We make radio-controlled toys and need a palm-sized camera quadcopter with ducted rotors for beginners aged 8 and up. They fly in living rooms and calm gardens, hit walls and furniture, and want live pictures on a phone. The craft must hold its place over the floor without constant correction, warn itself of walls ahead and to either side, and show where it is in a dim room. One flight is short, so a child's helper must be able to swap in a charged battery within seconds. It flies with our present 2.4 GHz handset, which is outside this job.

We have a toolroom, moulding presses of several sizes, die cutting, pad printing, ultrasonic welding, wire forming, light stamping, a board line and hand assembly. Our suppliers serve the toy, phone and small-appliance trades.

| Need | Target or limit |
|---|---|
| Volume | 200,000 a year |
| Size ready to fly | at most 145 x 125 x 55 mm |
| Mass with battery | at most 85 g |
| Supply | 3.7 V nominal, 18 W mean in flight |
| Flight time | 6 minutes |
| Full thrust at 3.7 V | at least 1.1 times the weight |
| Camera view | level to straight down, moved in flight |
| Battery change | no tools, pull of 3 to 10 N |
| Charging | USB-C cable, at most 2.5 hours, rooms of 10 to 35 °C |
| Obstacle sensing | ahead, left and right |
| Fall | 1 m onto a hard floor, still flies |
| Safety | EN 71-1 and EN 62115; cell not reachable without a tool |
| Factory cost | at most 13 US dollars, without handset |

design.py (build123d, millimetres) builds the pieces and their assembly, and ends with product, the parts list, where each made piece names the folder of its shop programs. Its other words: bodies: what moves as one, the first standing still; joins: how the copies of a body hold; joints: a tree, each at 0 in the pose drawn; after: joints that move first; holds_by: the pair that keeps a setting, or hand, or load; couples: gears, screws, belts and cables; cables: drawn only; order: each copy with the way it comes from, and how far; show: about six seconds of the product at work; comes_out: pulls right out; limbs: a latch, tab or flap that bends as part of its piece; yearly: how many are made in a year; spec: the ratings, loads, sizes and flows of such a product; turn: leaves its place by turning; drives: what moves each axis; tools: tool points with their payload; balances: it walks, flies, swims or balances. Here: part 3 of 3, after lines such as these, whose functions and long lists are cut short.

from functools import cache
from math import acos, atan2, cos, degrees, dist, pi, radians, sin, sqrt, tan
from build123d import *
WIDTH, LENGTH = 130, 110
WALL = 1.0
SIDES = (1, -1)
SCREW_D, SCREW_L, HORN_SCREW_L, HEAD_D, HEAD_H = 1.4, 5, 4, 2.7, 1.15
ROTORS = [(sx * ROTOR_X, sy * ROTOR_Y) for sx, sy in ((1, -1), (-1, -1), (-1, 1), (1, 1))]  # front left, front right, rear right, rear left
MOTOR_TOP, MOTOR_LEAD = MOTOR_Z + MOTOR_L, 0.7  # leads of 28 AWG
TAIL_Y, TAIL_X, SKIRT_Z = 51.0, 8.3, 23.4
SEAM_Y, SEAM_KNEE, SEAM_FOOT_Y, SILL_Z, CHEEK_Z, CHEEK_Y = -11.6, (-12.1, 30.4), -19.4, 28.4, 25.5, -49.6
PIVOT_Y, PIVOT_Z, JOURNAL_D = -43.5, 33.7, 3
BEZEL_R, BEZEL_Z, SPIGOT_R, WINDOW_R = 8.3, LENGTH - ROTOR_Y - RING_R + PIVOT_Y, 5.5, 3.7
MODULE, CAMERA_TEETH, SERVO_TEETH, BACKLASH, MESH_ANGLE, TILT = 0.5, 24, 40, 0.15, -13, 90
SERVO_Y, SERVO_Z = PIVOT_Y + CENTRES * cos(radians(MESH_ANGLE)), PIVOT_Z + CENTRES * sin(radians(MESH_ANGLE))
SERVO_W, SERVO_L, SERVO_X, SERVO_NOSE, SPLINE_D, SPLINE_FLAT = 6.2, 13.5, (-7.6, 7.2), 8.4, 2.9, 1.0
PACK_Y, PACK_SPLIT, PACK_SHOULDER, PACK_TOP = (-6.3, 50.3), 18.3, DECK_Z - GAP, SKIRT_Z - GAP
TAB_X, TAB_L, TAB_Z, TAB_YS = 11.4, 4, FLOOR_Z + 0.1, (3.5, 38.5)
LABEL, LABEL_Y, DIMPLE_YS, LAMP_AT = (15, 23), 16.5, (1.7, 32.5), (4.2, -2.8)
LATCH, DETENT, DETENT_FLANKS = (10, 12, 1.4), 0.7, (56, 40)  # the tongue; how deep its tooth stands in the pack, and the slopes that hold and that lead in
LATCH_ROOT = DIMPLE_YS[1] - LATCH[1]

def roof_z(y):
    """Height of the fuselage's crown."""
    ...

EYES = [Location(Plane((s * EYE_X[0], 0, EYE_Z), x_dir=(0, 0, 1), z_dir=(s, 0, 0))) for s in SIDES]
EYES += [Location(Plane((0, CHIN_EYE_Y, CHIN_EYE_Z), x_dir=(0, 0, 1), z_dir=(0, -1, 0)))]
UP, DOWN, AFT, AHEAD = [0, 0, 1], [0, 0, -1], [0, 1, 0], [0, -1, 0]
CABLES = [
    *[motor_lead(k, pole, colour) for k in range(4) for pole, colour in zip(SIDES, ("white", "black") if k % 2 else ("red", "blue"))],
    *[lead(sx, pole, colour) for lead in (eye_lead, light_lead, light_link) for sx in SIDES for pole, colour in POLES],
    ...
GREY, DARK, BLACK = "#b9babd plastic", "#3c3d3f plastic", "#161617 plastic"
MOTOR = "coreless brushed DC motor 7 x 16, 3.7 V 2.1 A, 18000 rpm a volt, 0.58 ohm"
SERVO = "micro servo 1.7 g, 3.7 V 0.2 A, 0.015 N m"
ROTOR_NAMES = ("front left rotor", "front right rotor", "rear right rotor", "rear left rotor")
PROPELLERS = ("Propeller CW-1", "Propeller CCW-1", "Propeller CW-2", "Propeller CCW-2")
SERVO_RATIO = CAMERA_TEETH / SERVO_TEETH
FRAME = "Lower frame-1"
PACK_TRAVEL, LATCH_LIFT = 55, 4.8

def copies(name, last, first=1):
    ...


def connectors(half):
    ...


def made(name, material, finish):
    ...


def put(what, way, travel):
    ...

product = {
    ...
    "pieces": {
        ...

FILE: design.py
        **made("Icon panel", "PC", BLACK), **made("Motor cap", "PP", "#a4a5a8 plastic"), **made("Propeller CW", "PP", BLACK), **made("Propeller CCW", "PP", BLACK),
        **made("Camera back", "ABS", DARK), **made("Camera front", "ABS", DARK), **made("Lens bezel", "ABS", BLACK), **made("Lens window", "acrylic", "clear"),
        **made("Camera gear", "acetal (POM)", "white plastic"), **made("Servo gear", "PA6", "white plastic"), **made("Emitter shroud", "PA6", BLACK),
        **made("Battery tub", "ABS", "#a4a5a8 plastic"), **made("Battery lid", "ABS", "#a4a5a8 plastic"), **made("Cell pad", "foam", "black foam"),
        **made("Barometer foam", "foam", "black foam"), **made("Flight board", "FR4", "green plastic"), **made("Battery board", "FR4", "green plastic"),
        **made("Charge board", "FR4", "green plastic"), **made("Touch spring", "spring steel", "nickel"),
        "Motor can": {"bought": MOTOR, "finish": "nickel", "grams": 2.45},
        "Motor shaft": {"bought": MOTOR, "finish": "steel", "grams": 0.13},
        "Servo case": {"bought": SERVO, "finish": BLACK, "grams": 1.6},
        "Servo output": {"bought": SERVO, "finish": "white plastic", "grams": 0.1},
        "Camera module": {"bought": "camera module 720p with lens and flex, 2.8 V 0.1 W", "finish": "#2b3340 plastic", "grams": 0.8},
        "Flow camera": {"bought": "optical-flow camera module with flex, 2.8 V 0.05 W", "finish": BLACK, "grams": 0.3},

        "Video module": {"bought": "Wi-Fi video module for two cameras, 3.7 V 0.8 W", "finish": "#1c4f8c plastic", "grams": 1.3},
        "IR receiver": {"bought": "infrared receiver module 38 kHz with all-round lens, 3 V", "finish": BLACK, "grams": 0.15},
        "IR emitter": {"bought": "LED 3", "finish": "clear"},
        "Light strip": {"bought": "flexible LED strip, 9 blue LEDs, 3 V 30 mA", "finish": "#3b5bff plastic", "grams": 0.12},
        "Cell": {"bought": "lithium polymer pouch cell 852237, 3.7 V 600 mAh 25C", "finish": "aluminium", "grams": 15},
        "Thermistor": {"bought": "NTC thermistor 10k B3950, epoxy bead with leads", "finish": BLACK, "grams": 0.03},
        "USB socket": {"bought": "USB Type-C receptacle, upright, 6 pins, 5 V 3 A", "finish": "nickel", "grams": 0.35},
        "Blade socket": {"bought": "battery blade socket, 3 ways at 2.0, 10 A", "finish": BLACK, "grams": 0.25},
        "Blade header": {"bought": "battery blade header with leads, 3 ways at 2.0, 10 A", "finish": BLACK, "grams": 0.3},
        "Power socket": {"bought": "keyed power socket BT2.0, 9 A", "finish": "white plastic", "grams": 0.18},
        "Power plug": {"bought": "keyed power plug BT2.0, 9 A", "finish": "white plastic", "grams": 0.2},
        **{f"{half} motor": {"bought": f"keyed wire-to-board power {half.lower()}, 2 ways at 2.0, 6 A", "finish": "white plastic", "grams": 0.1} for half in ("Socket", "Plug")},
        **{f"{half} {ways}-way": {"bought": f"keyed wire-to-board {half.lower()}, {ways} ways at 1.25, 2.5 A", "finish": "white plastic", "grams": 0.025 * ways}
           for half in ("Socket", "Plug") for ways in (2, 3, 4)},
        **{f"{place} screw": {"bought": f"TAPPING {SCREW_D}x{SCREW_L}"} for place in ("Shell", "Board", "Battery", "Camera")},
        "Servo screw": {"bought": f"TAPPING {SCREW_D}x{HORN_SCREW_L}"},
    },
    "bodies": {
        "airframe": [FRAME],
        **{name: [f"Motor shaft-{k + 1}", PROPELLERS[k]] for k, name in enumerate(ROTOR_NAMES)},
        "camera": ["Camera back-1", "Camera front-1", "Lens bezel-1", "Lens window-1", "Camera module-1", "Camera gear-1", *copies("Camera screw", 2)],
        "servo output": ["Servo output-1", "Servo gear-1", "Servo screw-1"],
        "battery": ["Battery tub-1", "Battery lid-1", "Cell-1", "Cell pad-1", "Thermistor-1", "Battery board-1", "Charge board-1", "USB socket-1", "Blade socket-1", *copies("Battery screw", 4)],
    },
    "joins": [
        *[[propeller, f"Motor shaft-{k + 1}", "press"] for k, propeller in enumerate(PROPELLERS)],
        *[[copy, FRAME, "snap"] for copy in copies("Motor cap", 4)],
        *[[copy, FRAME, "press"] for copy in ("Upper shell-1", "Blade header-1", *copies("Motor can", 4))],
        ["Camera gear-1", "Camera back-1", "press"],
        *[[copy, "Flight board-1", "solder"] for copy in (*connectors("Socket"), "Touch spring-1")],
        ["Blade socket-1", "Battery board-1", "solder"], ["USB socket-1", "Charge board-1", "solder"],
        # the plugs hold by their contacts and friction ramps
        *[[plug, socket, "press"] for plug, socket in zip(connectors("Plug"), connectors("Socket"))],
        # solvent cement
        ["Lens bezel-1", "Camera front-1", "glue"], ["Lens window-1", "Lens bezel-1", "glue"],
        # a dab of silicone, which peels off for a repair
        *[[copy, FRAME, "glue"] for copy in ("Servo case-1", "Video module-1", *copies("Emitter shroud", 2), *copies("Light strip", 4))],
        *[[lamp, shroud, "glue"] for lamp, shroud in zip(copies("IR emitter", len(EYES)), copies("Emitter shroud", len(EYES)))],
        *[[copy, "Belly cover-1", "glue"] for copy in ("Flow camera-1", "IR receiver-1", "Emitter shroud-3")],
        ["Camera module-1", "Camera front-1", "glue"], ["Thermistor-1", "Cell-1", "glue"],
        # self-adhesive or taped; the open-cell foam sticks to the canopy, and lies on the barometer's port with its bare face
        ["Icon panel-1", "Upper shell-1", "glue"], ["Cell-1", "Battery tub-1", "glue"], ["Cell pad-1", "Cell-1", "glue"], ["Barometer foam-1", "Upper shell-1", "glue"],
    ],
    "joints": [
        *[{"name": name, "type": "hinge", "on": "airframe", "moves": name, "at": [*at, MOTOR_TOP], "axis": UP} for name, at in zip(ROTOR_NAMES, ROTORS)],
        # the controller's range; the peg meets its stops 4 degrees beyond each end
        {"name": "camera tilt", "type": "hinge", "on": "airframe", "moves": "camera", "at": [0, PIVOT_Y, PIVOT_Z], "axis": [1, 0, 0], "range": [0, TILT]},
        {"name": "servo output", "type": "hinge", "on": "airframe", "moves": "servo output", "at": [SERVO_NOSE, SERVO_Y, SERVO_Z], "axis": [1, 0, 0], "range": [-TILT * SERVO_RATIO, 0]},
        # no finger lifts the latch first: a pull on the pack cams it up by its steep flank
        {"name": "battery slide", "type": "slide", "on": "airframe", "moves": "battery", "at": [0, TAB_YS[0], TAB_Z], "axis": AFT, "range": [0, PACK_TRAVEL], "comes_out": True,
         "after": {"battery latch": LATCH_LIFT}, "holds_by": ["Battery lid-1", "battery latch"]},
    ],
    "limbs": [
        {"name": "battery latch", "of": FRAME, "box": [[-LATCH[0] / 2 - 0.5, LATCH_ROOT, PACK_TOP - 1], [LATCH[0] / 2 + 0.5, DIMPLE_YS[1] + 2, SKIRT_Z + 2]],
         "at": [0, LATCH_ROOT, SKIRT_Z + LATCH[2] / 2], "axis": [1, 0, 0], "range": [0, LATCH_LIFT]},
    ],
    "couples": [{"follows": "servo output", "drive": "camera tilt", "ratio": -SERVO_RATIO, "between": ["Servo gear-1", "Camera gear-1"]}],
    # A rotor hovers with 18.4 g at 34600 rpm and 0.72 mN m. With the losses in pack and leads, full throttle gives 27 g on a full cell and 22 g at 3.7 V, 1.5 and 1.2 times the weight.
    # The tilt has the servo's torque x 24 / 40.
    "drives": [
        *[{"joint": name, "by": [f"Motor can-{k + 1}", f"Motor shaft-{k + 1}"], "rated": 0.00072, "peak": 0.003, "speed": 300000} for k, name in enumerate(ROTOR_NAMES)],
        {"joint": "camera tilt", "by": ["Servo case-1", "Servo output-1"], "rated": 0.003, "peak": 0.009, "speed": 400},
    ],
    "tools": [{"on": "Lens window-1", "at": [0, PIVOT_Y - BEZEL_Z, PIVOT_Z], "payload_kg": 0}],  # it carries nothing but its camera
    "cables": CABLES,
    "order": [
        {"group": "battery board", "steps": [{"put": ["Battery board-1"]}, put("Blade socket-1", UP, 10)]},
        {"group": "charge board", "steps": [{"put": ["Charge board-1"]}, put("USB socket-1", UP, 10)]},
        {"group": "battery", "steps": [{"put": ["Battery tub-1"]}, put("Cell-1", UP, 20), put(["Cell pad-1", "Thermistor-1"], UP, 15), put("@battery board", UP, 10),
                                       put("@charge board", UP, 10), put("Battery lid-1", UP, 15), put(copies("Battery screw", 4), UP, 12)]},
        {"group": "flight board", "steps": [{"put": ["Flight board-1"]}, *[put(copy, UP, 10) for copy in (*connectors("Socket"), "Touch spring-1")]]},
        {"group": "canopy", "steps": [{"put": ["Upper shell-1"]}, put("Barometer foam-1", DOWN, 12)]},
        {"group": "bezel", "steps": [{"put": ["Lens bezel-1"]}, put("Lens window-1", [0, 1, 0], 8)]},
        {"group": "camera", "steps": [{"put": ["Camera front-1"]}, put("@bezel", [0, -1, 0], 8), put("Camera module-1", [0, 1, 0], 15), put("Camera back-1", [0, 1, 0], 12),
                                      put(copies("Camera screw", 2), [0, 1, 0], 15), put("Camera gear-1", [1, 0, 0], 8)]},
        *[{"group": f"emitter {k}", "steps": [{"put": [f"Emitter shroud-{k}"]}, put(f"IR emitter-{k}", way, 8)]} for k, way in enumerate(([-1, 0, 0], [1, 0, 0], AFT), 1)],
        {"group": "belly", "steps": [{"put": ["Belly cover-1"]}, put(["Flow camera-1", "IR receiver-1"], UP, 20), put("@emitter 3", AHEAD, 22)]},
        {"put": [FRAME]},
        *[put([f"Motor can-{k}", f"Motor shaft-{k}"], UP, 28) for k in range(1, 5)],
        put(copies("Motor cap", 4), UP, 18),
        put(copies("Light strip", 4), UP, 10),
        *[put(f"@emitter {k}", [s, 0, 0], 32) for k, s in enumerate(SIDES, 1)],
        put("Blade header-1", DOWN, 10),
        # the belly's leads go up through the hatch, and are plugged from above while the top is still open
        put("@belly", DOWN, 15), put(copies("Shell screw", 8, 7), DOWN, 16),
        put("@flight board", UP, 15), put(copies("Board screw", 4), UP, 15),
        put(["Servo case-1", "Servo output-1"], UP, 22), put("@camera", UP, 18), {"put": ["Servo gear-1"], "path": [[1.8, 0, 0], [0, 0, 22]]}, put("Servo screw-1", [1, 0, 0], 8),
        put("Video module-1", UP, 20),
        put(connectors("Plug"), UP, 10),
        put("@canopy", UP, 25), put(copies("Shell screw", 4), DOWN, 10),
        {"put": ["Nose cowl-1"], "turn": {"at": [0, SEAM_Y, roof_z(SEAM_Y) - WALL], "axis": [1, 0, 0], "angle": -6}, "path": [[0, -1.5, 0], [0, 0, 25]]},
        put(copies("Shell screw", 6, 5), DOWN, 38),
        put("Icon panel-1", UP, 6), put(list(PROPELLERS), UP, 12),
        put("@battery", AFT, PACK_TRAVEL + 10),
    ],
    "show": [
        {"light": True, "seconds": 0.4},
        *[{"move": {**{name: turns * 360 * (1 if k % 2 else -1) for k, name in enumerate(ROTOR_NAMES)}, "camera tilt": tilt}, "seconds": seconds, "steady": True}
          for turns, tilt, seconds in ((2, 0, 1), (8, TILT, 2), (10, TILT, 0.7), (16, 0, 2))],
    ],
    "spec": {"size": [WIDTH, LENGTH, 46], "grams": 73.5, "volts": 3.7, "watts": 19, "run_hours": 0.1},
}
